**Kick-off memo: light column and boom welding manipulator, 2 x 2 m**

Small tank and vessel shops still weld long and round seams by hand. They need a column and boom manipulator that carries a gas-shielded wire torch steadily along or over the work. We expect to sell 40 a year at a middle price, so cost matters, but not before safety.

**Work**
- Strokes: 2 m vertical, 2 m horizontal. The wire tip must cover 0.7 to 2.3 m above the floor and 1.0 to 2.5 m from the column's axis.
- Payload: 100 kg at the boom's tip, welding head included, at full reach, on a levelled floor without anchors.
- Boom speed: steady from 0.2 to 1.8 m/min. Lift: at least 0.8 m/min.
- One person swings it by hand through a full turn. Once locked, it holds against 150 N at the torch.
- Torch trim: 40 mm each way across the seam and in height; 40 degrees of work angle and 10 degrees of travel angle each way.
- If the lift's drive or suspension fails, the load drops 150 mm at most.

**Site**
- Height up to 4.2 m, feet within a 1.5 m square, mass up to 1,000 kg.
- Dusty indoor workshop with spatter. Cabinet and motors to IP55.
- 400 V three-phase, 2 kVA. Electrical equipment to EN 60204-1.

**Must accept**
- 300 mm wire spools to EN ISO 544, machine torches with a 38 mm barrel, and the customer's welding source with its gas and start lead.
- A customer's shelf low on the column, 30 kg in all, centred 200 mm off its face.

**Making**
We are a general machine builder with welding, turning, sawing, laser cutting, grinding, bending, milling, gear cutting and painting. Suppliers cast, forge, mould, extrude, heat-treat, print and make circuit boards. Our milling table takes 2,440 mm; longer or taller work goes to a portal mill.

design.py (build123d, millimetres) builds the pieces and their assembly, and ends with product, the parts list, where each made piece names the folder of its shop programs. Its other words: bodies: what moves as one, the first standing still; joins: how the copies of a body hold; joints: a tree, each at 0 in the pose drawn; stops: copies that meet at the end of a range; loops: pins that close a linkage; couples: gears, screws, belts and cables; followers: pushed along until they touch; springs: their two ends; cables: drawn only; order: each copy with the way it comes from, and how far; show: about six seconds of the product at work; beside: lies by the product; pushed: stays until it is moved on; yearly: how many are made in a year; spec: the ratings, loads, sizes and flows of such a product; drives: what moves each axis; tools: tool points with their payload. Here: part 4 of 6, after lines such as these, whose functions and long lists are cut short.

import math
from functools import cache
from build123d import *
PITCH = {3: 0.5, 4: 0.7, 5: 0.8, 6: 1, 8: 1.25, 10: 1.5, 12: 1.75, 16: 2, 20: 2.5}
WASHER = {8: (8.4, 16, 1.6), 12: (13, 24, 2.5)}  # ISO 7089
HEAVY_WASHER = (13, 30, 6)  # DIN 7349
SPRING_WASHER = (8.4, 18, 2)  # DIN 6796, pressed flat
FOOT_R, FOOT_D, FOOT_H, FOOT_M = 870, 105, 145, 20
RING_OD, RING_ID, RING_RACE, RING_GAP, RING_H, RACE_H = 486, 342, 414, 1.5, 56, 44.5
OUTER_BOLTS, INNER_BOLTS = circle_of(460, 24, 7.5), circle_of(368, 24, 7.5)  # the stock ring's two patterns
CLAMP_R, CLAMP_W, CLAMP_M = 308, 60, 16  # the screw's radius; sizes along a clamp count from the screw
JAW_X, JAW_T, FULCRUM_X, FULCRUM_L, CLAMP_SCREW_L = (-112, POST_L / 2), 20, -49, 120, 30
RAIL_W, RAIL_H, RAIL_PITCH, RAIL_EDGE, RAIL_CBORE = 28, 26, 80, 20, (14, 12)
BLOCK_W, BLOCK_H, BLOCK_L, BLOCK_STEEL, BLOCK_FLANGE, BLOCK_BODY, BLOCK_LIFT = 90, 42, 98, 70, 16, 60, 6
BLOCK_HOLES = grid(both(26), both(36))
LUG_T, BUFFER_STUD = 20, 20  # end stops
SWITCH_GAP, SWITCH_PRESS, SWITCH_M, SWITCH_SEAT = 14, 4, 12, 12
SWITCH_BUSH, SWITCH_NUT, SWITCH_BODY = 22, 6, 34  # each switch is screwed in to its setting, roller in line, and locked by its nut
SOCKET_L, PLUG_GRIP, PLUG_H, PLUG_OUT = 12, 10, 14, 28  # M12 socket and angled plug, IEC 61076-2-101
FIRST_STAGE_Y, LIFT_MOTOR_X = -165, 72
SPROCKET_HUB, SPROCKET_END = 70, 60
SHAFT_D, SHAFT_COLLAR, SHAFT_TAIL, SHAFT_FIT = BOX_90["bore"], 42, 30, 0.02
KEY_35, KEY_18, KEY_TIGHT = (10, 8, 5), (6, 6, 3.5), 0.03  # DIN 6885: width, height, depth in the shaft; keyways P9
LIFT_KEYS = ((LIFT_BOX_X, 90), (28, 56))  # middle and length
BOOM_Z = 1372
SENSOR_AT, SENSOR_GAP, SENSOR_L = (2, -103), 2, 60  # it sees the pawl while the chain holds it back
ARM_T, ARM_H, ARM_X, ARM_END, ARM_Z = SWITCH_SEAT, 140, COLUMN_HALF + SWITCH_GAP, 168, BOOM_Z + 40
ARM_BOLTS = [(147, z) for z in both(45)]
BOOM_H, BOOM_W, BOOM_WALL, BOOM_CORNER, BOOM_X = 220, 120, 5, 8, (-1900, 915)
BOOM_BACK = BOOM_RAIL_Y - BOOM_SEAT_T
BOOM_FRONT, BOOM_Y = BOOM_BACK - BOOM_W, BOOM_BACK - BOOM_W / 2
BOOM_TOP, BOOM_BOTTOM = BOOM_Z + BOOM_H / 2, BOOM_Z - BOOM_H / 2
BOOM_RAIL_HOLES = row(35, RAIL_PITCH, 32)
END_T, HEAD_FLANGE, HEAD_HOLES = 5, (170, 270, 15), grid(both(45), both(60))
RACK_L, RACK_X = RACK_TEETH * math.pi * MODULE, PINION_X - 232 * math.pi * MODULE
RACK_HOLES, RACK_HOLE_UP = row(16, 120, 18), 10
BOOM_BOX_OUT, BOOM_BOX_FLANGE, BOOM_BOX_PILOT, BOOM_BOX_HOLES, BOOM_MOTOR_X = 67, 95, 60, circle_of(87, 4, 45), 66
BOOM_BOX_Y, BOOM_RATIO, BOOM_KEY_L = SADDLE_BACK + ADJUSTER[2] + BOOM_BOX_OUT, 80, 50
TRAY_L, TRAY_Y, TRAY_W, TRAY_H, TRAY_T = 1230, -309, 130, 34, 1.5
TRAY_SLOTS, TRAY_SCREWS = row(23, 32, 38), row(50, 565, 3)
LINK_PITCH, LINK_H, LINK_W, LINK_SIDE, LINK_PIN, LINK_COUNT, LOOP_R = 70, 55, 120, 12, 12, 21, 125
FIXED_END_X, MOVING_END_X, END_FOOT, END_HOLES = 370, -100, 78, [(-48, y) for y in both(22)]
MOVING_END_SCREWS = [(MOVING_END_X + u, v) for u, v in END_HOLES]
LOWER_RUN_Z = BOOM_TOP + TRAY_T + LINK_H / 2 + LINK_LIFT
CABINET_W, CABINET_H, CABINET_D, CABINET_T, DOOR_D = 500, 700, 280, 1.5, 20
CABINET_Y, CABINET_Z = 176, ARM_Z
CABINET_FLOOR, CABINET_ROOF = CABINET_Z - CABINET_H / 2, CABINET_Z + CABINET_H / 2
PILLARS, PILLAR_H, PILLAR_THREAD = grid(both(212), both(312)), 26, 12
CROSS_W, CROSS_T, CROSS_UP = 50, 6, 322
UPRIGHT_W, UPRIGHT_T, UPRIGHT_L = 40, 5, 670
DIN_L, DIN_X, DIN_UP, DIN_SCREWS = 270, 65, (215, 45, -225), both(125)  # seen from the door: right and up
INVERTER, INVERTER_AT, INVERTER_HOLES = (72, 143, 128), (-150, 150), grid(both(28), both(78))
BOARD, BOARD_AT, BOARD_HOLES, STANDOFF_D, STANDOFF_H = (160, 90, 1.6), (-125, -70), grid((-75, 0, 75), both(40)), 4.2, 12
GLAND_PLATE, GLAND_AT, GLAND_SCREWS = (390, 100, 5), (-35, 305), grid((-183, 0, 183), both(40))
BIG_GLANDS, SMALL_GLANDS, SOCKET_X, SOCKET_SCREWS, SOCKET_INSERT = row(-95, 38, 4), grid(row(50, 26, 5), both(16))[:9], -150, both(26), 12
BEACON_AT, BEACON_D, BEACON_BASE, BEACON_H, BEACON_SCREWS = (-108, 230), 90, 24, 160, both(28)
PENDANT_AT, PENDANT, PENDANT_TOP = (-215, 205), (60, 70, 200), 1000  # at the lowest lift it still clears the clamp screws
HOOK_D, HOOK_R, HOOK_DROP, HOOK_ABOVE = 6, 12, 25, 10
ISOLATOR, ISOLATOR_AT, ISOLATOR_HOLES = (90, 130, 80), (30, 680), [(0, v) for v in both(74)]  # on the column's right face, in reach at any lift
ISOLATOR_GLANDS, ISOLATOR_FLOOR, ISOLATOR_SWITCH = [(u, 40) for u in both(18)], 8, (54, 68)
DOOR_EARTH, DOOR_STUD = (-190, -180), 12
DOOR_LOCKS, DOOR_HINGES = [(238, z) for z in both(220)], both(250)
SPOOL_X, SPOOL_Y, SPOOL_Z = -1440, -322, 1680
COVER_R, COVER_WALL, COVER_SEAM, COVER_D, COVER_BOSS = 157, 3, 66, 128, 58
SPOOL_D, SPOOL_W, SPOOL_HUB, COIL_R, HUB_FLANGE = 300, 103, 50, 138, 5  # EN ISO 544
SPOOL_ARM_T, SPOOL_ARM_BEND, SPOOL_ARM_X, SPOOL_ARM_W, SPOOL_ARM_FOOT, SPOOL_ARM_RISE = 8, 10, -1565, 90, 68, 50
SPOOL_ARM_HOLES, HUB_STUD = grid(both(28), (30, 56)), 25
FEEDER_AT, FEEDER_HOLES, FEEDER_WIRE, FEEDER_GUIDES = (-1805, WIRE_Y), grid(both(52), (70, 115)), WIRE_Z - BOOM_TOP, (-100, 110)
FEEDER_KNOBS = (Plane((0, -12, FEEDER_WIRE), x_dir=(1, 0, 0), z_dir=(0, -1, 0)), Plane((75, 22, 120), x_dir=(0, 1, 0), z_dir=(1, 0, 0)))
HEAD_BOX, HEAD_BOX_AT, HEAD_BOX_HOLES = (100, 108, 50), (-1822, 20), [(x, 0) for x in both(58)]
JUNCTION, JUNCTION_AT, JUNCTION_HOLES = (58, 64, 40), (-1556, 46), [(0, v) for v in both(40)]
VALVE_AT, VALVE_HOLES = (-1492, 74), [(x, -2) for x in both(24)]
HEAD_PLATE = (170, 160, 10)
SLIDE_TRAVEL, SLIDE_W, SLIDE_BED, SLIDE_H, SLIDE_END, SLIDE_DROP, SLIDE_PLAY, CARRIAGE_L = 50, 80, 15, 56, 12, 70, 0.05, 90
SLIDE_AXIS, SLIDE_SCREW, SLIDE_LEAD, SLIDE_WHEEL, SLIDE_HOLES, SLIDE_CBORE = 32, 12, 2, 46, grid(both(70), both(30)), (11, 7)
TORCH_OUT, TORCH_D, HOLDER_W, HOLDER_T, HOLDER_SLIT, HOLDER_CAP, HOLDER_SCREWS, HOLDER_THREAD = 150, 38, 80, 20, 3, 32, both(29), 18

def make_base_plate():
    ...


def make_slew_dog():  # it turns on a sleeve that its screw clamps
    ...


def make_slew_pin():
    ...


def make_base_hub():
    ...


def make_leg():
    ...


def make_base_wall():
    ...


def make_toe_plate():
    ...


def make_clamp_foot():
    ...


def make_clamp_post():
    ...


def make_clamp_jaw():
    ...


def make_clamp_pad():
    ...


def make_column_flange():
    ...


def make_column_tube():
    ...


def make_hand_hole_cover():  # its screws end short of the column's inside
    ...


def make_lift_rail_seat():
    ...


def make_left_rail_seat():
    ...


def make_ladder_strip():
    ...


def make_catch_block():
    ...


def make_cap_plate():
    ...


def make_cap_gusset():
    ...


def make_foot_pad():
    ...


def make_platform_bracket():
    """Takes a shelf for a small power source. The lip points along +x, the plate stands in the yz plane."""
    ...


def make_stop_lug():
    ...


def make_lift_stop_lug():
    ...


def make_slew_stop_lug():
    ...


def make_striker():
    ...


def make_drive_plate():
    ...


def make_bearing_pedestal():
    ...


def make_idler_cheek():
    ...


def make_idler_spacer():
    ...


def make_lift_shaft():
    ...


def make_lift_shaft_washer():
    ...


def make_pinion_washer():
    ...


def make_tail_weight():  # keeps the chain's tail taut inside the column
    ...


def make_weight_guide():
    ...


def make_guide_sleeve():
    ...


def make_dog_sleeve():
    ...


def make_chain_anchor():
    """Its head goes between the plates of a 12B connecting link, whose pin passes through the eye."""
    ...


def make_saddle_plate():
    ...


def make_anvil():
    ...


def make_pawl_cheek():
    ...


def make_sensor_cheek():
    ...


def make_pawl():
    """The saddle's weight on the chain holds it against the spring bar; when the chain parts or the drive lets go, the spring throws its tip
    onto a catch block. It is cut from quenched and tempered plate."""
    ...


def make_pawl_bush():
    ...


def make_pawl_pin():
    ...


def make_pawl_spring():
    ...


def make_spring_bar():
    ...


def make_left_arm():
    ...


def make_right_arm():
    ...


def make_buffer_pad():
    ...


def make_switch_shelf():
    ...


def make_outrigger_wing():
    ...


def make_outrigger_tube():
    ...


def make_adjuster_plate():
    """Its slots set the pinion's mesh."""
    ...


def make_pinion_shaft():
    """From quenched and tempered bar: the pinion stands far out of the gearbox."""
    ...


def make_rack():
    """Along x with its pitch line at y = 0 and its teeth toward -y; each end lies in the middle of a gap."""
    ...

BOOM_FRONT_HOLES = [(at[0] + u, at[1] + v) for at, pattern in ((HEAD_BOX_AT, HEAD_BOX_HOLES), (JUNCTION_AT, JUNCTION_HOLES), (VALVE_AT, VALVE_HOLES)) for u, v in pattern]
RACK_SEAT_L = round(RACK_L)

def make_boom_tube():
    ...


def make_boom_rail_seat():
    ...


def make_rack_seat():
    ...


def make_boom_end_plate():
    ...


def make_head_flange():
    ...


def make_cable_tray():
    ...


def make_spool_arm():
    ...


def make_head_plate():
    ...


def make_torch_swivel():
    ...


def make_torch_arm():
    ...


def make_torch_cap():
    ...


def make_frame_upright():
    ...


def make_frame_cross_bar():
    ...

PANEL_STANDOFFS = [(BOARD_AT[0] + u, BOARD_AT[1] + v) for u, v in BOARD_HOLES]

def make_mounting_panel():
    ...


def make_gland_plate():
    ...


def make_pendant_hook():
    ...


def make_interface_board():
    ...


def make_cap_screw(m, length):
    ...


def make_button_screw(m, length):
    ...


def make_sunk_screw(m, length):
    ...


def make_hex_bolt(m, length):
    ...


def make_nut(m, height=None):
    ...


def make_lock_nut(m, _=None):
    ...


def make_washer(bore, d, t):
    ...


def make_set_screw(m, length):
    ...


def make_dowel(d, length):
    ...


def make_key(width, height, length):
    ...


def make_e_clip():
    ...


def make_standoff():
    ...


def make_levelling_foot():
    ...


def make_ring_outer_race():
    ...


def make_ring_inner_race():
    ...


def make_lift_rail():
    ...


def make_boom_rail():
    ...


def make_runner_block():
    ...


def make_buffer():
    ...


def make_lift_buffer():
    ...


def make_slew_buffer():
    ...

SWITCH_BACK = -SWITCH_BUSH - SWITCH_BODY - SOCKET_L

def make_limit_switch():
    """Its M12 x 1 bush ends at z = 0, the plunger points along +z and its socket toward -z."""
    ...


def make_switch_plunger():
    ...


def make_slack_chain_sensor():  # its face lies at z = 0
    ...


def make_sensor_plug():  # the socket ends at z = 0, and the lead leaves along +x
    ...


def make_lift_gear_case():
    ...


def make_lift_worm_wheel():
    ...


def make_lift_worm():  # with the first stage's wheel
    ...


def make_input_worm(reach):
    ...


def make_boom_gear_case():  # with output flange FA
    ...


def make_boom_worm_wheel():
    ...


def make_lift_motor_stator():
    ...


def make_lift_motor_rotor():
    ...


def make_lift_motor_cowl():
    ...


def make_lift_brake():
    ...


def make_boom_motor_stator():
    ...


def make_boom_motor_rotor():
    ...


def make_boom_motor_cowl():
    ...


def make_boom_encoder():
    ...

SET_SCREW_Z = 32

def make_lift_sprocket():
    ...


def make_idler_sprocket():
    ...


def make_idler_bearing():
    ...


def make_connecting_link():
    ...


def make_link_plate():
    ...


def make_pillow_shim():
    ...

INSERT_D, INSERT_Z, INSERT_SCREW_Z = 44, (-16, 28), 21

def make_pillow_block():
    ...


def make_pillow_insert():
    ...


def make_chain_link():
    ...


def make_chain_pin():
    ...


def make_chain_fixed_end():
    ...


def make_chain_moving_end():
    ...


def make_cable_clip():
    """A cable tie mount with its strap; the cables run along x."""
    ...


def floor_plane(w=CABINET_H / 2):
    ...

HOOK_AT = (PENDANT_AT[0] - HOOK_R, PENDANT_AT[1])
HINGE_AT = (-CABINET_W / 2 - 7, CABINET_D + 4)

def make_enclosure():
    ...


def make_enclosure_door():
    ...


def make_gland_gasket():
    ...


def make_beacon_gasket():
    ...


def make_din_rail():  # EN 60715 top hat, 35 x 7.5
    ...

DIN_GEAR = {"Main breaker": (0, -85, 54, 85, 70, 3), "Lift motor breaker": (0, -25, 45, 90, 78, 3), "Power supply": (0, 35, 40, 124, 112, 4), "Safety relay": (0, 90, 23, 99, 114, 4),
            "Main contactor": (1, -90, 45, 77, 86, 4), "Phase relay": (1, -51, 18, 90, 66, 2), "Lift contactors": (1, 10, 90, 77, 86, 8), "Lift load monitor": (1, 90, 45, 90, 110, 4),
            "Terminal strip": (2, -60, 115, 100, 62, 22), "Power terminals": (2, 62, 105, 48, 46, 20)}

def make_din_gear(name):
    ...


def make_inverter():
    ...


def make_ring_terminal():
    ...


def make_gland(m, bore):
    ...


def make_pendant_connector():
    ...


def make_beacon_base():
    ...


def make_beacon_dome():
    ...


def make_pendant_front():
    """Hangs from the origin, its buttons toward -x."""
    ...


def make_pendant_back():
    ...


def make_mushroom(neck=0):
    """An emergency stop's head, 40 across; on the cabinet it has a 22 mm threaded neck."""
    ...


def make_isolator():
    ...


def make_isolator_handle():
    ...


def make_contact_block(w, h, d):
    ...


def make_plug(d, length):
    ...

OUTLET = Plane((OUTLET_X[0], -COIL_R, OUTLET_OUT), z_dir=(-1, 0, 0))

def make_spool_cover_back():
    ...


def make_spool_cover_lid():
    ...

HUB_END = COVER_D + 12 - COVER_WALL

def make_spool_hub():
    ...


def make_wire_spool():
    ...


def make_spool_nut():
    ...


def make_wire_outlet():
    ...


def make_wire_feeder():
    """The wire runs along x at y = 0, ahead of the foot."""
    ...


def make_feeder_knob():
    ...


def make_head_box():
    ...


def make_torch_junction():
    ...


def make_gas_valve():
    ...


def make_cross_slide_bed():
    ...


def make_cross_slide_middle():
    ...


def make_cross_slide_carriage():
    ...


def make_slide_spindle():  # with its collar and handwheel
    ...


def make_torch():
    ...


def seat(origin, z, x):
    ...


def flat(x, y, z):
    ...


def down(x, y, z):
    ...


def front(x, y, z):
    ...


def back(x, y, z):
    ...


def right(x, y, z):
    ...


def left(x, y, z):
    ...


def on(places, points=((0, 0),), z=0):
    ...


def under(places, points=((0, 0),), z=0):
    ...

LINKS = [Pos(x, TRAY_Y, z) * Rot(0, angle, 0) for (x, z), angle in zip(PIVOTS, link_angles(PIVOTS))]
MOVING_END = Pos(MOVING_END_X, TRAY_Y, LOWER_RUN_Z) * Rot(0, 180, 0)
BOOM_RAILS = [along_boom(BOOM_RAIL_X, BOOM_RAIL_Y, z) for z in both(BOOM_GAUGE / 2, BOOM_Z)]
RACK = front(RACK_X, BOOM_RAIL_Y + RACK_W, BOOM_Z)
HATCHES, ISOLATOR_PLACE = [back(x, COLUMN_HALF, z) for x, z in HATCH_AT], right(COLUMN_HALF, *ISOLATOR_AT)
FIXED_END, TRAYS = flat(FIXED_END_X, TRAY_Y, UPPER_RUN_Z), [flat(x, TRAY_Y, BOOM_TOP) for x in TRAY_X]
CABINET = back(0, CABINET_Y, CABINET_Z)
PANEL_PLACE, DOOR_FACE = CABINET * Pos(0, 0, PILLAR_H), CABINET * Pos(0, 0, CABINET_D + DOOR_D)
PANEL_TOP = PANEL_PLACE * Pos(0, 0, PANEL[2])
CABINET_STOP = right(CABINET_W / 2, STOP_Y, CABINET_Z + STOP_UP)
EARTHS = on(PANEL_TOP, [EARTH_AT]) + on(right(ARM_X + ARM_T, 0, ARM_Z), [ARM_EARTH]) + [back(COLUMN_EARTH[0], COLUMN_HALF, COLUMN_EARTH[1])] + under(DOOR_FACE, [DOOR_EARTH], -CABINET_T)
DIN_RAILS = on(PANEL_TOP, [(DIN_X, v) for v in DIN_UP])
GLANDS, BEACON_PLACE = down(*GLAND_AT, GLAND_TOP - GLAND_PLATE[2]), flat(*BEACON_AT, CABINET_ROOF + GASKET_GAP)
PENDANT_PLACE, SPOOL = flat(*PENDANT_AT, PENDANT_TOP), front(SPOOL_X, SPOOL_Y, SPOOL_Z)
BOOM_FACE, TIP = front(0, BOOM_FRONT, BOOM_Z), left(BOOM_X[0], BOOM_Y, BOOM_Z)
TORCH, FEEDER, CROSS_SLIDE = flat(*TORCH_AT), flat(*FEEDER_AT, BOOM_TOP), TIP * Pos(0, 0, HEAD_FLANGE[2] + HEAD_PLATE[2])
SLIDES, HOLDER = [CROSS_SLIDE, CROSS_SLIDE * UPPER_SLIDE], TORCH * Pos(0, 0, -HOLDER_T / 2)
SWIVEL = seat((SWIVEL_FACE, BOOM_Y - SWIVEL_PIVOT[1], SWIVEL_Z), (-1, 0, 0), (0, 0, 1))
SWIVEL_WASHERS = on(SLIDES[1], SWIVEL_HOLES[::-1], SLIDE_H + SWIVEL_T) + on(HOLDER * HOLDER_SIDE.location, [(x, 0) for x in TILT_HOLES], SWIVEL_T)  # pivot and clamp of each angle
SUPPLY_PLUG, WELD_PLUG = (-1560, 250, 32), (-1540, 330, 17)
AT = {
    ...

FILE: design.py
    "Rack seat": [back(RACK_X + RACK_SEAT_L, BOOM_BACK, BOOM_Z + RACK_HOLE_UP)],
    "Boom end plate": [right(BOOM_X[1], BOOM_Y, BOOM_Z)], "Head flange": [TIP],
    "Boom rail": BOOM_RAILS, "Boom rail screw": on(BOOM_RAILS, [(x, 0) for x in BOOM_RAIL_HOLES], RAIL_H - RAIL_CBORE[1]),
    "Rack": [RACK], "Rack screw": under(RACK, [(x, RACK_HOLE_UP) for x in RACK_HOLES]),
    "Cable tray": TRAYS, "Tray screw": on(TRAYS, [(x, 0) for x in TRAY_SCREWS], TRAY_T),
    "Cable chain link": LINKS, "Cable chain pin": [p * seat((0, side * LINK_W / 2, 0), (0, side, 0), (1, 0, 0)) for p in LINKS + [MOVING_END] for side in (-1, 1)],

    "Cable chain fixed end": [FIXED_END], "Cable chain moving end": [MOVING_END], "Chain end screw": on(FIXED_END, END_HOLES, 4 - LINK_H / 2) + on(flat(0, TRAY_Y, LOWER_RUN_Z), MOVING_END_SCREWS, 4 - LINK_H / 2),

    "Frame upright": [flat(ARM_X, CABINET_Y - CROSS_T, CABINET_Z) * Rot(0, 0, 180), down(-ARM_X, CABINET_Y - CROSS_T, CABINET_Z)],
    "Frame cross bar": [front(0, CABINET_Y, CABINET_Z) * Rot(0, 0, turn) * Pos(0, CROSS_UP) for turn in (0, 180)],
    "Frame screw": [side(x, y, ARM_Z + z) for side, x in ((right, ARM_X + ARM_T), (left, -ARM_X - ARM_T)) for y, z in ARM_BOLTS],
    "Frame nut": [side(x, y, ARM_Z + z) for side, x in ((left, ARM_X - UPRIGHT_T), (right, UPRIGHT_T - ARM_X)) for y, z in ARM_BOLTS],
    "Enclosure": [CABINET], "Enclosure screw": under(CABINET, PILLARS, -CROSS_T), "Enclosure door": [CABINET], "Door screw": on(DOOR_FACE, DOOR_LOCKS),
    "Door hinge pin": [CABINET * seat((HINGE_AT[0], y - 20, HINGE_AT[1]), (0, 1, 0), (1, 0, 0)) for y in DOOR_HINGES],
    "Mounting panel": [PANEL_PLACE], "Panel screw": on(PANEL_TOP, PILLARS), "DIN rail": DIN_RAILS, "DIN rail screw": on(DIN_RAILS, [(x, 0) for x in DIN_SCREWS], 1),
    **{name: on(DIN_RAILS[gear[0]], [(gear[1], 0)]) for name, gear in DIN_GEAR.items()},
    "Boom inverter": on(PANEL_TOP, [INVERTER_AT]), "Inverter screw": on(on(PANEL_TOP, [INVERTER_AT]), INVERTER_HOLES, 3),
    "Earth terminal": EARTHS, "Earth washer": on(EARTHS, z=1), "Earth screw": on(EARTHS[:3], z=1.6), "Earth nut": on(EARTHS[3], z=1.6),
    "Board standoff": on(PANEL_PLACE, PANEL_STANDOFFS), "Interface board": on(PANEL_PLACE, [BOARD_AT], STANDOFF_H), "Board screw": on(PANEL_PLACE, PANEL_STANDOFFS, STANDOFF_H + BOARD[2]),
    "Gland gasket": [down(*GLAND_AT, CABINET_FLOOR)], "Gland plate": under(GLANDS), "Gland plate screw": on(flat(*GLAND_AT, CABINET_FLOOR + CABINET_T), GLAND_SCREWS),
    "Large gland": on(GLANDS, [(x, 0) for x in BIG_GLANDS]) + on(ISOLATOR_PLACE * floor_plane(ISOLATOR[1] / 2).location, ISOLATOR_GLANDS),
    "Small gland": on(GLANDS, [(x, -y) for x, y in SMALL_GLANDS]),
    "Pendant connector": on(GLANDS, [(SOCKET_X, 0)]), "Connector screw": on(GLANDS, [(SOCKET_X, y) for y in SOCKET_SCREWS], 4),
    "Beacon gasket": [flat(*BEACON_AT, CABINET_ROOF)], "Beacon base": [BEACON_PLACE], "Beacon dome": on(BEACON_PLACE, z=BEACON_BASE),
    "Beacon screw": on(down(*BEACON_AT, CABINET_ROOF - CABINET_T), [(x, 0) for x in BEACON_SCREWS]),
    "Pendant hook": [flat(*HOOK_AT, CABINET_FLOOR)], "Hook nut": [down(*HOOK_AT, CABINET_FLOOR), flat(*HOOK_AT, CABINET_FLOOR + CABINET_T)],
    "Pendant front": [PENDANT_PLACE], "Pendant back": [PENDANT_PLACE], "Pendant stop button": [PENDANT_PLACE * left(-PENDANT[0] / 2, 0, -140)],
    "Cabinet stop button": [CABINET_STOP], "Stop contacts": under(CABINET_STOP, z=-CABINET_T),
    "Isolator": [ISOLATOR_PLACE], "Isolator handle": on(ISOLATOR_PLACE, z=ISOLATOR[2]), "Isolator screw": on(ISOLATOR_PLACE, ISOLATOR_HOLES, 3),
    "Supply plug": [left(*SUPPLY_PLUG)], "Welding plug": [left(*WELD_PLUG)],

    "Spool arm": [flat(SPOOL_ARM_X, SPOOL_Y, BOOM_TOP)], "Spool arm screw": on(flat(SPOOL_ARM_X, SPOOL_Y, BOOM_TOP), SPOOL_ARM_HOLES, SPOOL_ARM_T),
    "Spool cover back": [SPOOL], "Spool cover lid": [SPOOL], "Spool hub": [SPOOL], "Hub nut": under(SPOOL, z=-SPOOL_ARM_T),
    "Wire spool": on(SPOOL, z=COVER_WALL + HUB_FLANGE), "Spool nut": on(SPOOL, z=COVER_WALL + HUB_FLANGE + SPOOL_W),
    "Lid screw": on(SPOOL, z=HUB_END + COVER_WALL), "Wire outlet": [SPOOL * OUTLET.location],
    "Wire feeder": [FEEDER], "Feeder knob": [FEEDER * face.location for face in FEEDER_KNOBS], "Feeder screw": on(FEEDER, FEEDER_HOLES, 6),
    "Head box": on(BOOM_FACE, [HEAD_BOX_AT]), "Torch junction": on(BOOM_FACE, [JUNCTION_AT]), "Gas valve": on(BOOM_FACE, [VALVE_AT]), "Head screw": on(BOOM_FACE, BOOM_FRONT_HOLES, 3),
    "Head plate": on(TIP, z=HEAD_FLANGE[2]), "Head plate screw": on(TIP, HEAD_HOLES, HEAD_FLANGE[2] + HEAD_PLATE[2]),
    "Cross slide bed": SLIDES[:1], "Cross slide middle": SLIDES[:1], "Cross slide carriage": SLIDES[1:], "Slide spindle": [place * right(0, 0, SLIDE_AXIS) for place in SLIDES],
    "Slide screw": on(CROSS_SLIDE, SLIDE_HOLES, SLIDE_BED - SLIDE_CBORE[1]), "Torch swivel": [SWIVEL], "Swivel washer": SWIVEL_WASHERS, "Swivel screw": on(SWIVEL_WASHERS, z=SPRING_WASHER[2]),
    "Torch arm": [HOLDER], "Torch cap": [HOLDER], "Torch": [TORCH], "Torch cap screw": [TORCH * left(-HOLDER_SLIT / 2 - HOLDER_CAP, y, 0) for y in HOLDER_SCREWS],
}

# Medium thread lock goes on what turns, shakes or can't be seen again: both shafts' end screws, the set screws, the buffers' studs,
# and the screws of the clamps' fulcrums, the slew's dog, the tail weight, the spring's spigot and bar, the drive plate, the pillow block, the adjuster plate, the rack, the cable tray and the platform bracket.
# name: standard, thread, length
FASTENERS = {
    "Foot lock nut": ("ISO4035", 20, 10), "Ring bolt": ("ISO4762", 12, 60), "Clamp foot bolt": ("ISO4762", 10, 30), "Pad screw": ("ISO4762", 5, 25), "Clamp screw": ("ISO4762", CLAMP_M, CLAMP_SCREW_L),
    "Fulcrum screw": ("ISO10642", CLAMP_M, FULCRUM_L), "Dog screw": ("ISO4762", 12, 65), "Cover screw": ("ISO7380", 5, 8), "Isolator screw": ("ISO4762", 5, 8),
    "Flange screw": ("ISO4762", 12, 30), "Platform screw": ("ISO4762", 8, 16), "Lift rail screw": ("ISO4762", 8, 30), "Striker screw": ("ISO10642", 5, 16),
    "Drive plate screw": ("ISO4762", 12, 30), "Gearbox screw": ("ISO10642", 12, 45), "Lift shaft screw": ("ISO4762", 12, 30), "Sprocket set screw": ("ISO4026", 8, 16), "Insert set screw": ("ISO4026", 6, 6),
    "Pillow bolt": ("ISO4762", 12, 40), "Gearbox nut": ("ISO7040", 12, None), "Idler bolt": ("ISO4017", 16, 80), "Idler nut": ("ISO7040", 16, None), "Weight screw": ("ISO4762", 12, 30),
    "Anchor nut": ("ISO4035", 12, 6), "Block screw": ("ISO4762", 10, 30), "Spring bar screw": ("ISO4762", 6, 35), "Wing screw": ("ISO4762", 8, 25), "Clip screw": ("ISO4762", 5, 8),
    "Adjuster screw": ("ISO4762", 8, 25), "Boom gearbox screw": ("ISO10642", 8, 35), "Pinion screw": ("ISO4762", 6, 16), "Boom rail screw": ("ISO4762", 8, 25), "Rack screw": ("ISO4762", 6, 30),
    "Tray screw": ("ISO7380", 5, 8), "Chain end screw": ("ISO4762", 5, 16), "Frame screw": ("ISO4762", 8, 30), "Frame nut": ("ISO7040", 8, None), "Enclosure screw": ("ISO4762", 8, 16),
    "Door screw": ("ISO4762", 6, 30), "Panel screw": ("ISO4762", 8, 16), "DIN rail screw": ("ISO7380", 5, 8), "Inverter screw": ("ISO4762", 5, 10), "Earth screw": ("ISO7380", 5, 8), "Earth nut": ("ISO4032", 5, None),
    "Board screw": ("ISO4762", 3, 6), "Gland plate screw": ("ISO7380", 5, 8), "Connector screw": ("ISO4762", 5, 10), "Beacon screw": ("ISO4762", 5, 16), "Hook nut": ("ISO4032", HOOK_D, None),
    "Spool arm screw": ("ISO4762", 5, 16), "Lid screw": ("ISO7380", 8, 16), "Feeder screw": ("ISO4762", 5, 12), "Head screw": ("ISO4762", 5, 10), "Head plate screw": ("ISO4762", 10, 25),
    "Torch cap screw": ("ISO4762", 8, 50), "Boom gearbox nut": ("ISO7040", 8, None), "Hub nut": ("ISO7040", 12, None),
    "Spring spigot": ("ISO4762", 10, 12), "Slide screw": ("ISO4762", 6, 16), "Swivel screw": ("ISO4762", 8, 20),
}


def fastener(name):
    standard, m, length = FASTENERS[name]
    return {"ISO4762": make_cap_screw, "ISO4017": make_hex_bolt, "ISO7380": make_button_screw, "ISO10642": make_sunk_screw, "ISO4026": make_set_screw, "ISO4032": make_nut, "ISO4035": make_nut,
            "ISO7040": make_lock_nut}[standard](m, length)


if __name__ == "__main__":
    assembly = Compound(children=[
        AT["Base plate"][0] * make_base_plate(),  # Base plate-1
        AT["Base hub"][0] * make_base_hub(),  # Base hub-1
        *[place * make_leg() for place in AT["Leg"]],  # Leg
        *[place * make_base_wall() for place in AT["Base wall"]],  # Base wall
        *[place * make_toe_plate() for place in AT["Toe plate"]],  # Toe plate
        *[place * make_levelling_foot() for place in AT["Levelling foot"]],  # Levelling foot
        *[place * fastener("Foot lock nut") for place in AT["Foot lock nut"]],  # Foot lock nut
        AT["Ring outer race"][0] * make_ring_outer_race(),  # Ring outer race-1
        AT["Ring inner race"][0] * make_ring_inner_race(),  # Ring inner race-1
        *[place * fastener("Ring bolt") for place in AT["Ring bolt"]],  # Ring bolt
        *[place * make_clamp_foot() for place in AT["Clamp foot"]],  # Clamp foot
        *[place * make_clamp_post() for place in AT["Clamp post"]],  # Clamp post
        *[place * fastener("Fulcrum screw") for place in AT["Fulcrum screw"]],  # Fulcrum screw
        *[place * fastener("Clamp foot bolt") for place in AT["Clamp foot bolt"]],  # Clamp foot bolt
        *[place * make_clamp_jaw() for place in AT["Clamp jaw"]],  # Clamp jaw
        *[place * make_clamp_pad() for place in AT["Clamp pad"]],  # Clamp pad
        *[place * fastener("Pad screw") for place in AT["Pad screw"]],  # Pad screw
        *[place * fastener("Clamp screw") for place in AT["Clamp screw"]],  # Clamp screw
        AT["Slew dog"][0] * make_slew_dog(),  # Slew dog-1
        AT["Dog screw"][0] * fastener("Dog screw"),  # Dog screw-1
        AT["Dog sleeve"][0] * make_dog_sleeve(),  # Dog sleeve-1
        *[place * make_slew_stop_lug() for place in AT["Slew stop lug"]],  # Slew stop lug
        *[place * make_slew_buffer() for place in AT["Slew buffer"]],  # Slew buffer
        AT["Slew pin"][0] * make_slew_pin(),  # Slew pin-1
        AT["Column flange"][0] * make_column_flange(),  # Column flange-1
        *[place * fastener("Flange screw") for place in AT["Flange screw"]],  # Flange screw
        AT["Column tube"][0] * make_column_tube(),  # Column tube-1
        *[place * make_hand_hole_cover() for place in AT["Hand hole cover"]],  # Hand hole cover
        *[place * fastener("Cover screw") for place in AT["Cover screw"]],  # Cover screw
        AT["Lift rail seat"][0] * make_lift_rail_seat(),  # Lift rail seat-1
        AT["Left rail seat"][0] * make_left_rail_seat(),  # Left rail seat-1
        AT["Ladder strip"][0] * make_ladder_strip(),  # Ladder strip-1
        *[place * make_catch_block() for place in AT["Catch block"]],  # Catch block
        AT["Cap plate"][0] * make_cap_plate(),  # Cap plate-1
        *[place * make_cap_gusset() for place in AT["Cap gusset"]],  # Cap gusset
        AT["Foot pad"][0] * make_foot_pad(),  # Foot pad-1
        AT["Platform bracket"][0] * make_platform_bracket(),  # Platform bracket-1
        *[place * fastener("Platform screw") for place in AT["Platform screw"]],  # Platform screw
        *[place * make_lift_rail() for place in AT["Lift rail"]],  # Lift rail
        *[place * fastener("Lift rail screw") for place in AT["Lift rail screw"]],  # Lift rail screw
        *[place * make_runner_block() for place in AT["Runner block"]],  # Runner block
        *[place * make_lift_stop_lug() for place in AT["Lift stop lug"]],  # Lift stop lug
        *[place * make_lift_buffer() for place in AT["Lift buffer"]],  # Lift buffer
        *[place * make_buffer_pad() for place in AT["Buffer pad"]],  # Buffer pad
        *[place * make_stop_lug() for place in AT["Stop lug"]],  # Stop lug
        *[place * make_buffer() for place in AT["Buffer"]],  # Buffer
        *[place * make_anvil() for place in AT["Anvil"]],  # Anvil
        *[place * make_striker() for place in AT["Striker"]],  # Striker
        *[place * fastener("Striker screw") for place in AT["Striker screw"]],  # Striker screw
        *[place * make_limit_switch() for place in AT["Limit switch"]],  # Limit switch
        *[place * make_switch_plunger() for place in AT["Switch plunger"]],  # Switch plunger
        *[place * make_nut(SWITCH_M, SWITCH_NUT) for place in AT["Switch nut"]],  # Switch nut
        AT["Slack chain sensor"][0] * make_slack_chain_sensor(),  # Slack chain sensor-1
        *[place * make_sensor_plug() for place in AT["Sensor plug"]],  # Sensor plug
        AT["Drive plate"][0] * make_drive_plate(),  # Drive plate-1
        *[place * fastener("Drive plate screw") for place in AT["Drive plate screw"]],  # Drive plate screw
        *[place * fastener("Gearbox screw") for place in AT["Gearbox screw"]],  # Gearbox screw
        *[place * fastener("Gearbox nut") for place in AT["Gearbox nut"]],  # Gearbox nut
        AT["Lift gear case"][0] * make_lift_gear_case(),  # Lift gear case-1
        AT["Lift worm wheel"][0] * make_lift_worm_wheel(),  # Lift worm wheel-1
        AT["Lift worm"][0] * make_lift_worm(),  # Lift worm-1
        AT["Lift input worm"][0] * make_input_worm(LIFT_MOTOR_X),  # Lift input worm-1
        AT["Lift motor stator"][0] * make_lift_motor_stator(),  # Lift motor stator-1
        AT["Lift motor rotor"][0] * make_lift_motor_rotor(),  # Lift motor rotor-1
        AT["Lift brake"][0] * make_lift_brake(),  # Lift brake-1
        AT["Lift motor cowl"][0] * make_lift_motor_cowl(),  # Lift motor cowl-1
        AT["Lift shaft"][0] * make_lift_shaft(),  # Lift shaft-1
        AT["Gearbox key"][0] * make_key(*KEY_35[:2], LIFT_KEYS[0][1]),  # Gearbox key-1
        AT["Sprocket key"][0] * make_key(*KEY_35[:2], LIFT_KEYS[1][1]),  # Sprocket key-1
        AT["Lift shaft washer"][0] * make_lift_shaft_washer(),  # Lift shaft washer-1
        AT["Lift shaft screw"][0] * fastener("Lift shaft screw"),  # Lift shaft screw-1
        AT["Lift sprocket"][0] * make_lift_sprocket(),  # Lift sprocket-1
        AT["Sprocket set screw"][0] * fastener("Sprocket set screw"),  # Sprocket set screw-1
        AT["Bearing pedestal"][0] * make_bearing_pedestal(),  # Bearing pedestal-1
        AT["Pillow shim"][0] * make_pillow_shim(),  # Pillow shim-1
        AT["Pillow block"][0] * make_pillow_block(),  # Pillow block-1
        AT["Pillow insert"][0] * make_pillow_insert(),  # Pillow insert-1
        AT["Insert set screw"][0] * fastener("Insert set screw"),  # Insert set screw-1
        *[place * make_washer(*HEAVY_WASHER) for place in AT["Pillow washer"]],  # Pillow washer
        *[place * fastener("Pillow bolt") for place in AT["Pillow bolt"]],  # Pillow bolt
        *[place * make_idler_cheek() for place in AT["Idler cheek"]],  # Idler cheek
        *[place * make_idler_spacer() for place in AT["Idler spacer"]],  # Idler spacer
        AT["Idler sprocket"][0] * make_idler_sprocket(),  # Idler sprocket-1
        AT["Idler bearing"][0] * make_idler_bearing(),  # Idler bearing-1
        AT["Idler bolt"][0] * fastener("Idler bolt"),  # Idler bolt-1
        AT["Idler nut"][0] * fastener("Idler nut"),  # Idler nut-1
        AT["Tail weight"][0] * make_tail_weight(),  # Tail weight-1
        *[place * make_weight_guide() for place in AT["Weight guide"]],  # Weight guide
        *[place * make_guide_sleeve() for place in AT["Guide sleeve"]],  # Guide sleeve
        *[place * make_washer(*WASHER[12]) for place in AT["Guide washer"]],  # Guide washer
        AT["Weight screw"][0] * fastener("Weight screw"),  # Weight screw-1
        *[place * make_chain_anchor() for place in AT["Chain anchor"]],  # Chain anchor
        *[place * fastener("Anchor nut") for place in AT["Anchor nut"]],  # Anchor nut
        *[place * make_connecting_link() for place in AT["Connecting link"]],  # Connecting link
        *[place * make_link_plate() for place in AT["Link plate"]],  # Link plate
        AT["Saddle plate"][0] * make_saddle_plate(),  # Saddle plate-1
        *[place * fastener("Block screw") for place in AT["Block screw"]],  # Block screw
        AT["Pawl cheek"][0] * make_pawl_cheek(),  # Pawl cheek-1
        AT["Sensor cheek"][0] * make_sensor_cheek(),  # Sensor cheek-1
        AT["Pawl"][0] * make_pawl(),  # Pawl-1
        AT["Pawl bush"][0] * make_pawl_bush(),  # Pawl bush-1
        AT["Pawl pin"][0] * make_pawl_pin(),  # Pawl pin-1
        AT["Pawl pin clip"][0] * make_e_clip(),  # Pawl pin clip-1
        AT["Pawl spring"][0] * make_pawl_spring(),  # Pawl spring-1
        AT["Spring spigot"][0] * fastener("Spring spigot"),  # Spring spigot-1
        AT["Spring bar"][0] * make_spring_bar(),  # Spring bar-1
        *[place * fastener("Spring bar screw") for place in AT["Spring bar screw"]],  # Spring bar screw
        AT["Left arm"][0] * make_left_arm(),  # Left arm-1
        AT["Right arm"][0] * make_right_arm(),  # Right arm-1
        AT["Switch shelf"][0] * make_switch_shelf(),  # Switch shelf-1
        AT["Outrigger wing"][0] * make_outrigger_wing(),  # Outrigger wing-1
        AT["Outrigger tube"][0] * make_outrigger_tube(),  # Outrigger tube-1
        *[place * fastener("Wing screw") for place in AT["Wing screw"]],  # Wing screw
        *[place * make_cable_clip() for place in AT["Cable clip"]],  # Cable clip
        *[place * fastener("Clip screw") for place in AT["Clip screw"]],  # Clip screw
        AT["Adjuster plate"][0] * make_adjuster_plate(),  # Adjuster plate-1
        *[place * make_washer(*WASHER[8]) for place in AT["Adjuster washer"]],  # Adjuster washer
        *[place * fastener("Adjuster screw") for place in AT["Adjuster screw"]],  # Adjuster screw
        *[place * fastener("Boom gearbox screw") for place in AT["Boom gearbox screw"]],  # Boom gearbox screw
        *[place * fastener("Boom gearbox nut") for place in AT["Boom gearbox nut"]],  # Boom gearbox nut
        AT["Boom gear case"][0] * make_boom_gear_case(),  # Boom gear case-1
        AT["Boom worm wheel"][0] * make_boom_worm_wheel(),  # Boom worm wheel-1
        AT["Boom worm"][0] * make_input_worm(BOOM_MOTOR_X),  # Boom worm-1
        AT["Boom motor stator"][0] * make_boom_motor_stator(),  # Boom motor stator-1
        AT["Boom motor rotor"][0] * make_boom_motor_rotor(),  # Boom motor rotor-1
        AT["Boom encoder"][0] * make_boom_encoder(),  # Boom encoder-1
        AT["Boom motor cowl"][0] * make_boom_motor_cowl(),  # Boom motor cowl-1
        AT["Pinion shaft"][0] * make_pinion_shaft(),  # Pinion shaft-1
        AT["Pinion key"][0] * make_key(*KEY_18[:2], BOOM_KEY_L),  # Pinion key-1
        AT["Pinion washer"][0] * make_pinion_washer(),  # Pinion washer-1
        AT["Pinion screw"][0] * fastener("Pinion screw"),  # Pinion screw-1
        AT["Boom tube"][0] * make_boom_tube(),  # Boom tube-1
        *[place * make_boom_rail_seat() for place in AT["Boom rail seat"]],  # Boom rail seat
        AT["Rack seat"][0] * make_rack_seat(),  # Rack seat-1
        AT["Boom end plate"][0] * make_boom_end_plate(),  # Boom end plate-1
        AT["Head flange"][0] * make_head_flange(),  # Head flange-1
        *[place * make_boom_rail() for place in AT["Boom rail"]],  # Boom rail
        *[place * fastener("Boom rail screw") for place in AT["Boom rail screw"]],  # Boom rail screw
        AT["Rack"][0] * make_rack(),  # Rack-1
        *[place * fastener("Rack screw") for place in AT["Rack screw"]],  # Rack screw
        *[place * make_cable_tray() for place in AT["Cable tray"]],  # Cable tray
        *[place * fastener("Tray screw") for place in AT["Tray screw"]],  # Tray screw
        *[place * make_chain_link() for place in AT["Cable chain link"]],  # Cable chain link
        *[place * make_chain_pin() for place in AT["Cable chain pin"]],  # Cable chain pin
        AT["Cable chain fixed end"][0] * make_chain_fixed_end(),  # Cable chain fixed end-1
        AT["Cable chain moving end"][0] * make_chain_moving_end(),  # Cable chain moving end-1
        *[place * fastener("Chain end screw") for place in AT["Chain end screw"]],  # Chain end screw
        *[place * make_frame_upright() for place in AT["Frame upright"]],  # Frame upright
        *[place * make_frame_cross_bar() for place in AT["Frame cross bar"]],  # Frame cross bar
        *[place * fastener("Frame screw") for place in AT["Frame screw"]],  # Frame screw
        *[place * fastener("Frame nut") for place in AT["Frame nut"]],  # Frame nut
        AT["Enclosure"][0] * make_enclosure(),  # Enclosure-1
        *[place * fastener("Enclosure screw") for place in AT["Enclosure screw"]],  # Enclosure screw
        AT["Enclosure door"][0] * make_enclosure_door(),  # Enclosure door-1
        *[place * fastener("Door screw") for place in AT["Door screw"]],  # Door screw
        *[place * make_dowel(5, 40) for place in AT["Door hinge pin"]],  # Door hinge pin
        AT["Mounting panel"][0] * make_mounting_panel(),  # Mounting panel-1
        *[place * fastener("Panel screw") for place in AT["Panel screw"]],  # Panel screw
        *[place * make_din_rail() for place in AT["DIN rail"]],  # DIN rail
        *[place * fastener("DIN rail screw") for place in AT["DIN rail screw"]],  # DIN rail screw
        AT["Main breaker"][0] * make_din_gear("Main breaker"),  # Main breaker-1
        AT["Lift motor breaker"][0] * make_din_gear("Lift motor breaker"),  # Lift motor breaker-1
        AT["Power supply"][0] * make_din_gear("Power supply"),  # Power supply-1
        AT["Safety relay"][0] * make_din_gear("Safety relay"),  # Safety relay-1
        AT["Main contactor"][0] * make_din_gear("Main contactor"),  # Main contactor-1
        AT["Lift contactors"][0] * make_din_gear("Lift contactors"),  # Lift contactors-1
        AT["Terminal strip"][0] * make_din_gear("Terminal strip"),  # Terminal strip-1
        AT["Power terminals"][0] * make_din_gear("Power terminals"),  # Power terminals-1
        AT["Phase relay"][0] * make_din_gear("Phase relay"),  # Phase relay-1
        AT["Lift load monitor"][0] * make_din_gear("Lift load monitor"),  # Lift load monitor-1
        AT["Boom inverter"][0] * make_inverter(),  # Boom inverter-1
        *[place * fastener("Inverter screw") for place in AT["Inverter screw"]],  # Inverter screw
        *[place * make_ring_terminal() for place in AT["Earth terminal"]],  # Earth terminal
        *[place * make_washer(5.3, 10, 0.6) for place in AT["Earth washer"]],  # Earth washer
        *[place * fastener("Earth screw") for place in AT["Earth screw"]],  # Earth screw
        AT["Earth nut"][0] * fastener("Earth nut"),  # Earth nut-1
        *[place * make_standoff() for place in AT["Board standoff"]],  # Board standoff
        AT["Interface board"][0] * make_interface_board(),  # Interface board-1
        *[place * fastener("Board screw") for place in AT["Board screw"]],  # Board screw
        AT["Gland gasket"][0] * make_gland_gasket(),  # Gland gasket-1
        AT["Gland plate"][0] * make_gland_plate(),  # Gland plate-1
        *[place * fastener("Gland plate screw") for place in AT["Gland plate screw"]],  # Gland plate screw
        *[place * make_gland(20, 13.5) for place in AT["Large gland"]],  # Large gland
        *[place * make_gland(12, 6.5) for place in AT["Small gland"]],  # Small gland
        AT["Pendant connector"][0] * make_pendant_connector(),  # Pendant connector-1
        *[place * fastener("Connector screw") for place in AT["Connector screw"]],  # Connector screw
        AT["Beacon gasket"][0] * make_beacon_gasket(),  # Beacon gasket-1
        AT["Beacon base"][0] * make_beacon_base(),  # Beacon base-1
        AT["Beacon dome"][0] * make_beacon_dome(),  # Beacon dome-1
        *[place * fastener("Beacon screw") for place in AT["Beacon screw"]],  # Beacon screw
        AT["Pendant hook"][0] * make_pendant_hook(),  # Pendant hook-1
        *[place * fastener("Hook nut") for place in AT["Hook nut"]],  # Hook nut
        AT["Pendant front"][0] * make_pendant_front(),  # Pendant front-1
        AT["Pendant back"][0] * make_pendant_back(),  # Pendant back-1
        AT["Pendant stop button"][0] * make_mushroom(),  # Pendant stop button-1
        AT["Cabinet stop button"][0] * make_mushroom(14),  # Cabinet stop button-1
        AT["Isolator handle"][0] * make_isolator_handle(),  # Isolator handle-1
        AT["Stop contacts"][0] * make_contact_block(30, 46, 45),  # Stop contacts-1
        AT["Isolator"][0] * make_isolator(),  # Isolator-1
        *[place * fastener("Isolator screw") for place in AT["Isolator screw"]],  # Isolator screw
        AT["Supply plug"][0] * make_plug(2 * SUPPLY_PLUG[2], 140),  # Supply plug-1
        AT["Welding plug"][0] * make_plug(2 * WELD_PLUG[2], 100),  # Welding plug-1
        AT["Spool arm"][0] * make_spool_arm(),  # Spool arm-1
        *[place * fastener("Spool arm screw") for place in AT["Spool arm screw"]],  # Spool arm screw
        AT["Spool cover back"][0] * make_spool_cover_back(),  # Spool cover back-1
        AT["Spool cover lid"][0] * make_spool_cover_lid(),  # Spool cover lid-1
        AT["Spool hub"][0] * make_spool_hub(),  # Spool hub-1
        AT["Hub nut"][0] * fastener("Hub nut"),  # Hub nut-1
        AT["Wire spool"][0] * make_wire_spool(),  # Wire spool-1
        AT["Spool nut"][0] * make_spool_nut(),  # Spool nut-1
        AT["Lid screw"][0] * fastener("Lid screw"),  # Lid screw-1
        AT["Wire outlet"][0] * make_wire_outlet(),  # Wire outlet-1
        AT["Wire feeder"][0] * make_wire_feeder(),  # Wire feeder-1
        *[place * make_feeder_knob() for place in AT["Feeder knob"]],  # Feeder knob
        *[place * fastener("Feeder screw") for place in AT["Feeder screw"]],  # Feeder screw
        AT["Head box"][0] * make_head_box(),  # Head box-1
        AT["Torch junction"][0] * make_torch_junction(),  # Torch junction-1
        AT["Gas valve"][0] * make_gas_valve(),  # Gas valve-1
        *[place * fastener("Head screw") for place in AT["Head screw"]],  # Head screw
        AT["Head plate"][0] * make_head_plate(),  # Head plate-1
        *[place * fastener("Head plate screw") for place in AT["Head plate screw"]],  # Head plate screw
        AT["Cross slide bed"][0] * make_cross_slide_bed(),  # Cross slide bed-1
        AT["Cross slide middle"][0] * make_cross_slide_middle(),  # Cross slide middle-1
        AT["Cross slide carriage"][0] * make_cross_slide_carriage(),  # Cross slide carriage-1
        *[place * make_slide_spindle() for place in AT["Slide spindle"]],  # Slide spindle
        *[place * fastener("Slide screw") for place in AT["Slide screw"]],  # Slide screw
        AT["Torch swivel"][0] * make_torch_swivel(),  # Torch swivel-1
        *[place * make_washer(*SPRING_WASHER) for place in AT["Swivel washer"]],  # Swivel washer
        *[place * fastener("Swivel screw") for place in AT["Swivel screw"]],  # Swivel screw
        AT["Torch arm"][0] * make_torch_arm(),  # Torch arm-1
        AT["Torch cap"][0] * make_torch_cap(),  # Torch cap-1
        AT["Torch"][0] * make_torch(),  # Torch-1
        *[place * fastener("Torch cap screw") for place in AT["Torch cap screw"]],  # Torch cap screw
    ])


# ================================================================ product
def copies(*names):
    """All copies of a piece, or (piece, numbers ...) for some of them."""
    out = []
    for name in names:
        piece, *numbers = name if isinstance(name, tuple) else (name, *range(1, len(AT[name]) + 1))
        out += [f"{piece}-{k}" for k in numbers]
    return out


def place_of(copy):
    piece, _, number = copy.rpartition("-")
    return AT[piece][int(number) - 1]

def point(place, x=0, y=0, z=0):
    return [round(v, 3) for v in (place * Pos(x, y, z)).position]


def heading(place, x=0, y=0, z=1):
    return [round(b - a, 5) for a, b in zip(place.position, (place * Pos(x, y, z)).position)]


def thread(d, start, end, male=False, pitch=None):
    return {"male": male, "d": d, "pitch": pitch or PITCH[d], "from": list(start), "to": list(end)}


def tapped(d, points, z0, z1):
    return [thread(d, (x, y, z0), (x, y, z1)) for x, y in points]


def made(material, finish, *names):
    return {name: {"folder": name.lower().replace(" ", "_"), "material": material, "finish": finish} for name in names}


def bought(what, material, finish, grams, threads=None):
    return {"bought": what, "material": material, "finish": finish, "grams": grams, **({"threads": threads} if threads else {})}


S235, BLUE, BLACK, GREY, ZINC = "mild steel S235", "#0f3fc4 paint", "black paint", "#e4e6e4 paint", "zinc steel"
RING = "four-point ball slewing ring bearing 486 x 342 x 56, sealed, no teeth, 24 holes in each race, inner race tapped M12"
LIFT_GEARMOTOR = "gearmotor: combined worm gearbox NMRV 040/090 600:1, three-phase induction brake motor IEC 71 400 V 0.37 kW 1400 rpm 2.5 N m, spring brake 5 N m"
BOOM_GEARMOTOR = "gearmotor: worm gearbox NMRV 040 FA 80:1, three-phase induction motor IEC 63 400 V 0.18 kW 1400 rpm 1.25 N m, with 1024-line encoder"
SWITCH, IDLER_UNIT, PILLOW_UNIT = "limit switch, M12 roller plunger, 2 NC that open at 1 and 3.5 mm, 24 V 3 A, IP67, with M12 socket", "idler sprocket 12B-1, 15 teeth, on a sealed ball bearing", "pillow block ball bearing UCP206"
CABLE_CHAIN, BEACON, PENDANT_UNIT = "cable chain 55 x 120, pitch 70, R125", "LED beacon 24 V 3 W, red", "pendant: 7 buttons, jog / run selector, two 5 k speed knobs and emergency stop, 24 V"
STOP_UNIT, SLIDE_UNIT = "emergency stop button, 22 mm, with contact block 2 NC, 24 V 6 A", "manual cross slide 100 x 100, dovetail ways, self-locking lead screws M12 x 2 with handwheels"
FEEDER_UNIT, COVER_UNIT = "four-roll wire feeder 24 V 50 W with straightener, insulated from its foot", "wire spool cover for 300 mm spools, back shell with conduit coupling"

pieces = {
    **made(S235, BLUE, "Base plate", "Base hub", "Leg", "Base wall", "Toe plate", "Column flange", "Column tube", "Lift rail seat", "Ladder strip", "Catch block", "Cap plate", "Cap gusset", "Foot pad",
           "Platform bracket", "Stop lug", "Anvil", "Drive plate", "Bearing pedestal", "Idler cheek", "Saddle plate", "Pawl cheek", "Left arm", "Right arm", "Switch shelf", "Adjuster plate",
           "Boom tube", "Boom rail seat", "Rack seat", "Boom end plate", "Head flange", "Head plate", "Torch arm", "Torch cap",
           "Left rail seat", "Slew pin", "Hand hole cover", "Lift stop lug", "Buffer pad", "Sensor cheek"),
    **made(S235, BLACK, "Clamp foot", "Clamp post", "Frame upright", "Frame cross bar", "Spool arm", "Tail weight"),
    **made(S235, "#aeb4b8 paint", "Outrigger wing", "Outrigger tube"),
    **made(S235, ZINC, "Striker", "Spring bar", "Gland plate", "Pendant hook", "Slew dog", "Torch swivel"),
    **made("steel C45", "blackened steel", "Clamp jaw", "Lift shaft"), **made("steel C45", "steel", "Rack"),
    **made("alloy steel 42CrMo4", "blackened steel", "Pawl", "Chain anchor", "Pinion shaft"),
    **made("free-cutting steel 11SMnPb30", "blackened steel", "Idler spacer", "Guide sleeve", "Lift shaft washer", "Pinion washer"),
    **made("stainless steel 420", "stainless steel", "Pawl pin"), **made("phosphor bronze", "bronze", "Pawl bush"), **made("brass C260", "brass", "Clamp pad"),
    **made("spring steel", "blackened steel", "Pawl spring"), **made("acetal (POM)", "white plastic", "Weight guide"),
    **made("galvanised steel DX51D", ZINC, "Cable tray"), **made("aluminium 5052-H32", "aluminium", "Mounting panel"), **made("FR4", "green", "Interface board"),
    **made(S235, BLUE, "Slew stop lug"), **made("free-cutting steel 11SMnPb30", "blackened steel", "Dog sleeve"),
    **{name: {"bought": f"{standard} M{m}" + (f"x{length}" if standard not in ("ISO4032", "ISO4035", "ISO7040") else ""), "finish": "blackened steel" if name in ("Clamp screw", "Lid screw", "Pillow bolt", "Pad screw") else ZINC}
       for name, (standard, m, length) in FASTENERS.items()},
    "Fulcrum screw": bought(f"countersunk socket screw ISO 10642 M{CLAMP_M} x {FULCRUM_L}, 10.9", "steel", ZINC, 200, [thread(CLAMP_M, (0, 0, -FULCRUM_L), (0, 0, 44 - FULCRUM_L), True)]),
    "Connecting link": bought("connecting link 12B-1 with two hardened pins", "steel", "blackened steel", 15), "Link plate": bought("press-fit plate for a connecting link 12B-1", "steel", "blackened steel", 7),
    "Door hinge pin": bought("grooved pin ISO 8742 5 x 40", "steel", ZINC, 6), "Pillow shim": bought("laminated shim 0.5 for UCP206", "steel", "steel", 28),
    "Switch nut": {"bought": f"ISO4035 M{SWITCH_M}x1"},  # with this fine thread it is sold as ISO 8675
    "Gland gasket": bought("gland plate gasket, EPDM, sold with the enclosure", "rubber", "black rubber", 40), "Beacon gasket": bought("beacon gasket, EPDM, sold with the beacon", "rubber", "black rubber", 18),
    "Guide washer": {"bought": "ISO7089 M12"}, "Pillow washer": bought("heavy washer DIN 7349 13", "steel", ZINC, 27), "Adjuster washer": {"bought": "ISO7089 M8"},
    "Swivel washer": bought("conical spring washer DIN 6796 8", "spring steel", ZINC, 3),
    "Earth washer": bought("toothed lock washer DIN 6798 A 5", "steel", ZINC, 0.3),
    "Pawl pin clip": {"bought": "DIN6799 12"}, "Board standoff": {"bought": f"STANDOFF M3x{STANDOFF_H}"},
    "Gearbox key": bought("parallel key DIN 6885 A 10 x 8 x 90", "steel", "steel", 55), "Sprocket key": bought("parallel key DIN 6885 A 10 x 8 x 56", "steel", "steel", 34),
    "Pinion key": bought("parallel key DIN 6885 A 6 x 6 x 50", "steel", "steel", 14),
    "Levelling foot": bought("levelling foot M20, pad 105 with two anchor holes", "steel", ZINC, 1150, [thread(FOOT_M, (0, 0, FOOT_H - 14), (0, 0, 20), True)]),
    "Ring outer race": bought(RING, "steel", "steel", 15500), "Ring inner race": bought(RING, "steel", "steel", 13500, tapped(12, INNER_BOLTS, RING_H, RING_H - 26)),
    "Lift rail": bought("profile rail HGR30, size 30, 3000 long", "steel", "steel", 13400), "Boom rail": bought("profile rail HGR30, size 30, 2550 long", "steel", "steel", 11400),
    "Runner block": bought("linear ball guide block HGW30CC, size 30, with wipers", "steel", "steel", 1090, tapped(10, BLOCK_HOLES, BLOCK_H, BLOCK_H - BLOCK_FLANGE)),
    "Buffer": bought("rubber buffer 30 x 20 with M8 stud", "rubber", "black rubber", 35, [thread(8, (0, 0, 0), (0, 0, -BUFFER_STUD), True)]),
    "Lift buffer": bought("rubber buffer 75 x 40 with M12 stud", "rubber", "black rubber", 330, [thread(12, (0, 0, 0), (0, 0, -BUFFER_STUD), True)]),
    "Slew buffer": bought("rubber stop buffer 40 x 30 with M8 stud, 45 J at 9 kN", "rubber", "black rubber", 70, [thread(8, (0, 0, 0), (0, 0, -BUFFER_STUD), True)]),
    "Limit switch": bought(SWITCH, "zinc", "dark grey paint", 90, [thread(SWITCH_M, (0, 0, a), (0, 0, b), True, 1) for a, b in ((0, -SWITCH_BUSH), (SWITCH_BACK, SWITCH_BACK + SOCKET_L))]),
    "Switch plunger": bought(SWITCH, "steel", "steel", 10),
    "Slack chain sensor": bought("inductive proximity sensor M12, 4 mm, two-wire NO, 24 V 100 mA, IP67, with M12 socket", "brass", "nickel", 30, [thread(SWITCH_M, (0, 0, 0), (0, 0, -SENSOR_L), True, 1)]),
    "Sensor plug": bought("angled M12 plug, 4 poles, keyed, moulded on its lead", "PVC", "black plastic", 15, [thread(SWITCH_M, (0, 0, PLUG_GRIP), (0, 0, 0), False, 1)]),
    "Lift gear case": bought(LIFT_GEARMOTOR, "aluminium", "#1657d8 paint", 8300),
    "Lift worm wheel": bought(LIFT_GEARMOTOR, "bronze", "blackened steel", 4800), "Lift worm": bought(LIFT_GEARMOTOR, "steel", "steel", 2000), "Lift input worm": bought(LIFT_GEARMOTOR, "steel", "steel", 220),
    "Lift motor stator": bought(LIFT_GEARMOTOR, "aluminium", "aluminium", 4300), "Lift motor rotor": bought(LIFT_GEARMOTOR, "steel", "steel", 2100),
    "Lift brake": bought(LIFT_GEARMOTOR, "steel", "steel", 1500), "Lift motor cowl": bought(LIFT_GEARMOTOR, "steel", "#1657d8 paint", 350),
    "Boom gear case": bought(BOOM_GEARMOTOR, "aluminium", "#1657d8 paint", 1500),
    "Boom worm wheel": bought(BOOM_GEARMOTOR, "bronze", "blackened steel", 600), "Boom worm": bought(BOOM_GEARMOTOR, "steel", "steel", 200),
    "Boom motor stator": bought(BOOM_GEARMOTOR, "aluminium", "aluminium", 2800), "Boom motor rotor": bought(BOOM_GEARMOTOR, "steel", "steel", 1200),
    "Boom encoder": bought(BOOM_GEARMOTOR, "aluminium", "black plastic", 200), "Boom motor cowl": bought(BOOM_GEARMOTOR, "steel", "#8fa3b8 paint", 220),
    "Lift sprocket": bought("sprocket 12B-1, 21 teeth, induction hardened, on a weld-on hub 70 x 60, bore 35 H7 with keyway", "steel", "blackened steel", 2300, [thread(8, (-SPROCKET_HUB / 2, 0, SET_SCREW_Z), (-SHAFT_D / 2 + 0.1, 0, SET_SCREW_Z))]),
    "Idler sprocket": bought(IDLER_UNIT, "steel", "blackened steel", 450), "Idler bearing": bought(IDLER_UNIT, "steel", "steel", 50),
    "Pillow block": bought(PILLOW_UNIT, "cast iron", BLACK, 1050), "Pillow insert": bought(PILLOW_UNIT, "steel", "steel", 250, [thread(6, (-INSERT_D / 2, 0, INSERT_SCREW_Z), (-SHAFT_TAIL / 2 + 0.1, 0, INSERT_SCREW_Z))]),
    "Cable chain link": bought(CABLE_CHAIN, "PA6", "black plastic", 110), "Cable chain pin": bought(CABLE_CHAIN, "PA6", "#f0b428 plastic", 2),
    "Cable chain fixed end": bought(CABLE_CHAIN, "steel", ZINC, 250), "Cable chain moving end": bought(CABLE_CHAIN, "steel", ZINC, 250),
    "Cable clip": bought("screw-on cable tie mount with strap", "PA6", "grey plastic", 6),
    "Enclosure": bought("steel wall enclosure 700 x 500 x 300, IP55", "steel", GREY, 13500, tapped(8, PILLARS, 0, PILLAR_THREAD) + tapped(8, PILLARS, PILLAR_H, PILLAR_H - PILLAR_THREAD)
                        + tapped(6, DOOR_LOCKS, CABINET_D, CABINET_D - 12)),
    "Enclosure door": bought("enclosure door 700 x 500 with gasket and earth stud", "steel", GREY, 4800,
                             [thread(5, (*DOOR_EARTH, CABINET_D + DOOR_D - CABINET_T - DOOR_STUD), (*DOOR_EARTH, CABINET_D + DOOR_D - CABINET_T), True)]), "DIN rail": bought("DIN rail 35 x 7.5, 270 long", "steel", ZINC, 90),
    "Main breaker": bought("circuit breaker, 3 poles, 400 V C6 A", "PA6", "light grey plastic", 340), "Lift motor breaker": bought("motor breaker 400 V 1 to 1.6 A", "PA6", "dark grey plastic", 260),
    "Power supply": bought("DIN rail power supply 400 V to 24 V 5 A 120 W", "aluminium", "aluminium", 650), "Safety relay": bought("emergency stop safety relay 24 V, manual reset", "PA6", "yellow plastic", 200),
    "Main contactor": bought("contactor 400 V 9 A, coil 24 V 2.4 W", "PA6", "dark grey plastic", 480), "Lift contactors": bought("reversing contactor pair, interlocked, 400 V 9 A, coils 24 V 2.4 W", "PA6", "dark grey plastic", 1000),
    "Phase relay": bought("phase sequence and phase failure relay 400 V", "PA6", "light grey plastic", 90),
    "Lift load monitor": bought("active power monitor 400 V 0.5 to 5 A, with start delay, trips in 50 ms", "PA6", "light grey plastic", 300),
    "Terminal strip": bought("three-tier terminal blocks on DIN rail, 66 poles, 1.5 mm2", "PA6", "grey plastic", 400),
    "Power terminals": bought("terminal blocks on DIN rail, 20 poles, 2.5 mm2, 7 of them earth terminals, with partition", "PA6", "grey plastic", 200),
    "Boom inverter": bought("vector inverter 400 V 0.37 kW 1.5 A with encoder input", "ABS", "dark grey plastic", 900), "Earth terminal": bought("ring terminal M5 for the earth wire", "copper", "tin", 2),
    "Large gland": bought("cable gland M20 x 1.5", "PA6", "black plastic", 12, [thread(20, (0, 0, 0), (0, 0, -8), True, 1.5)]),
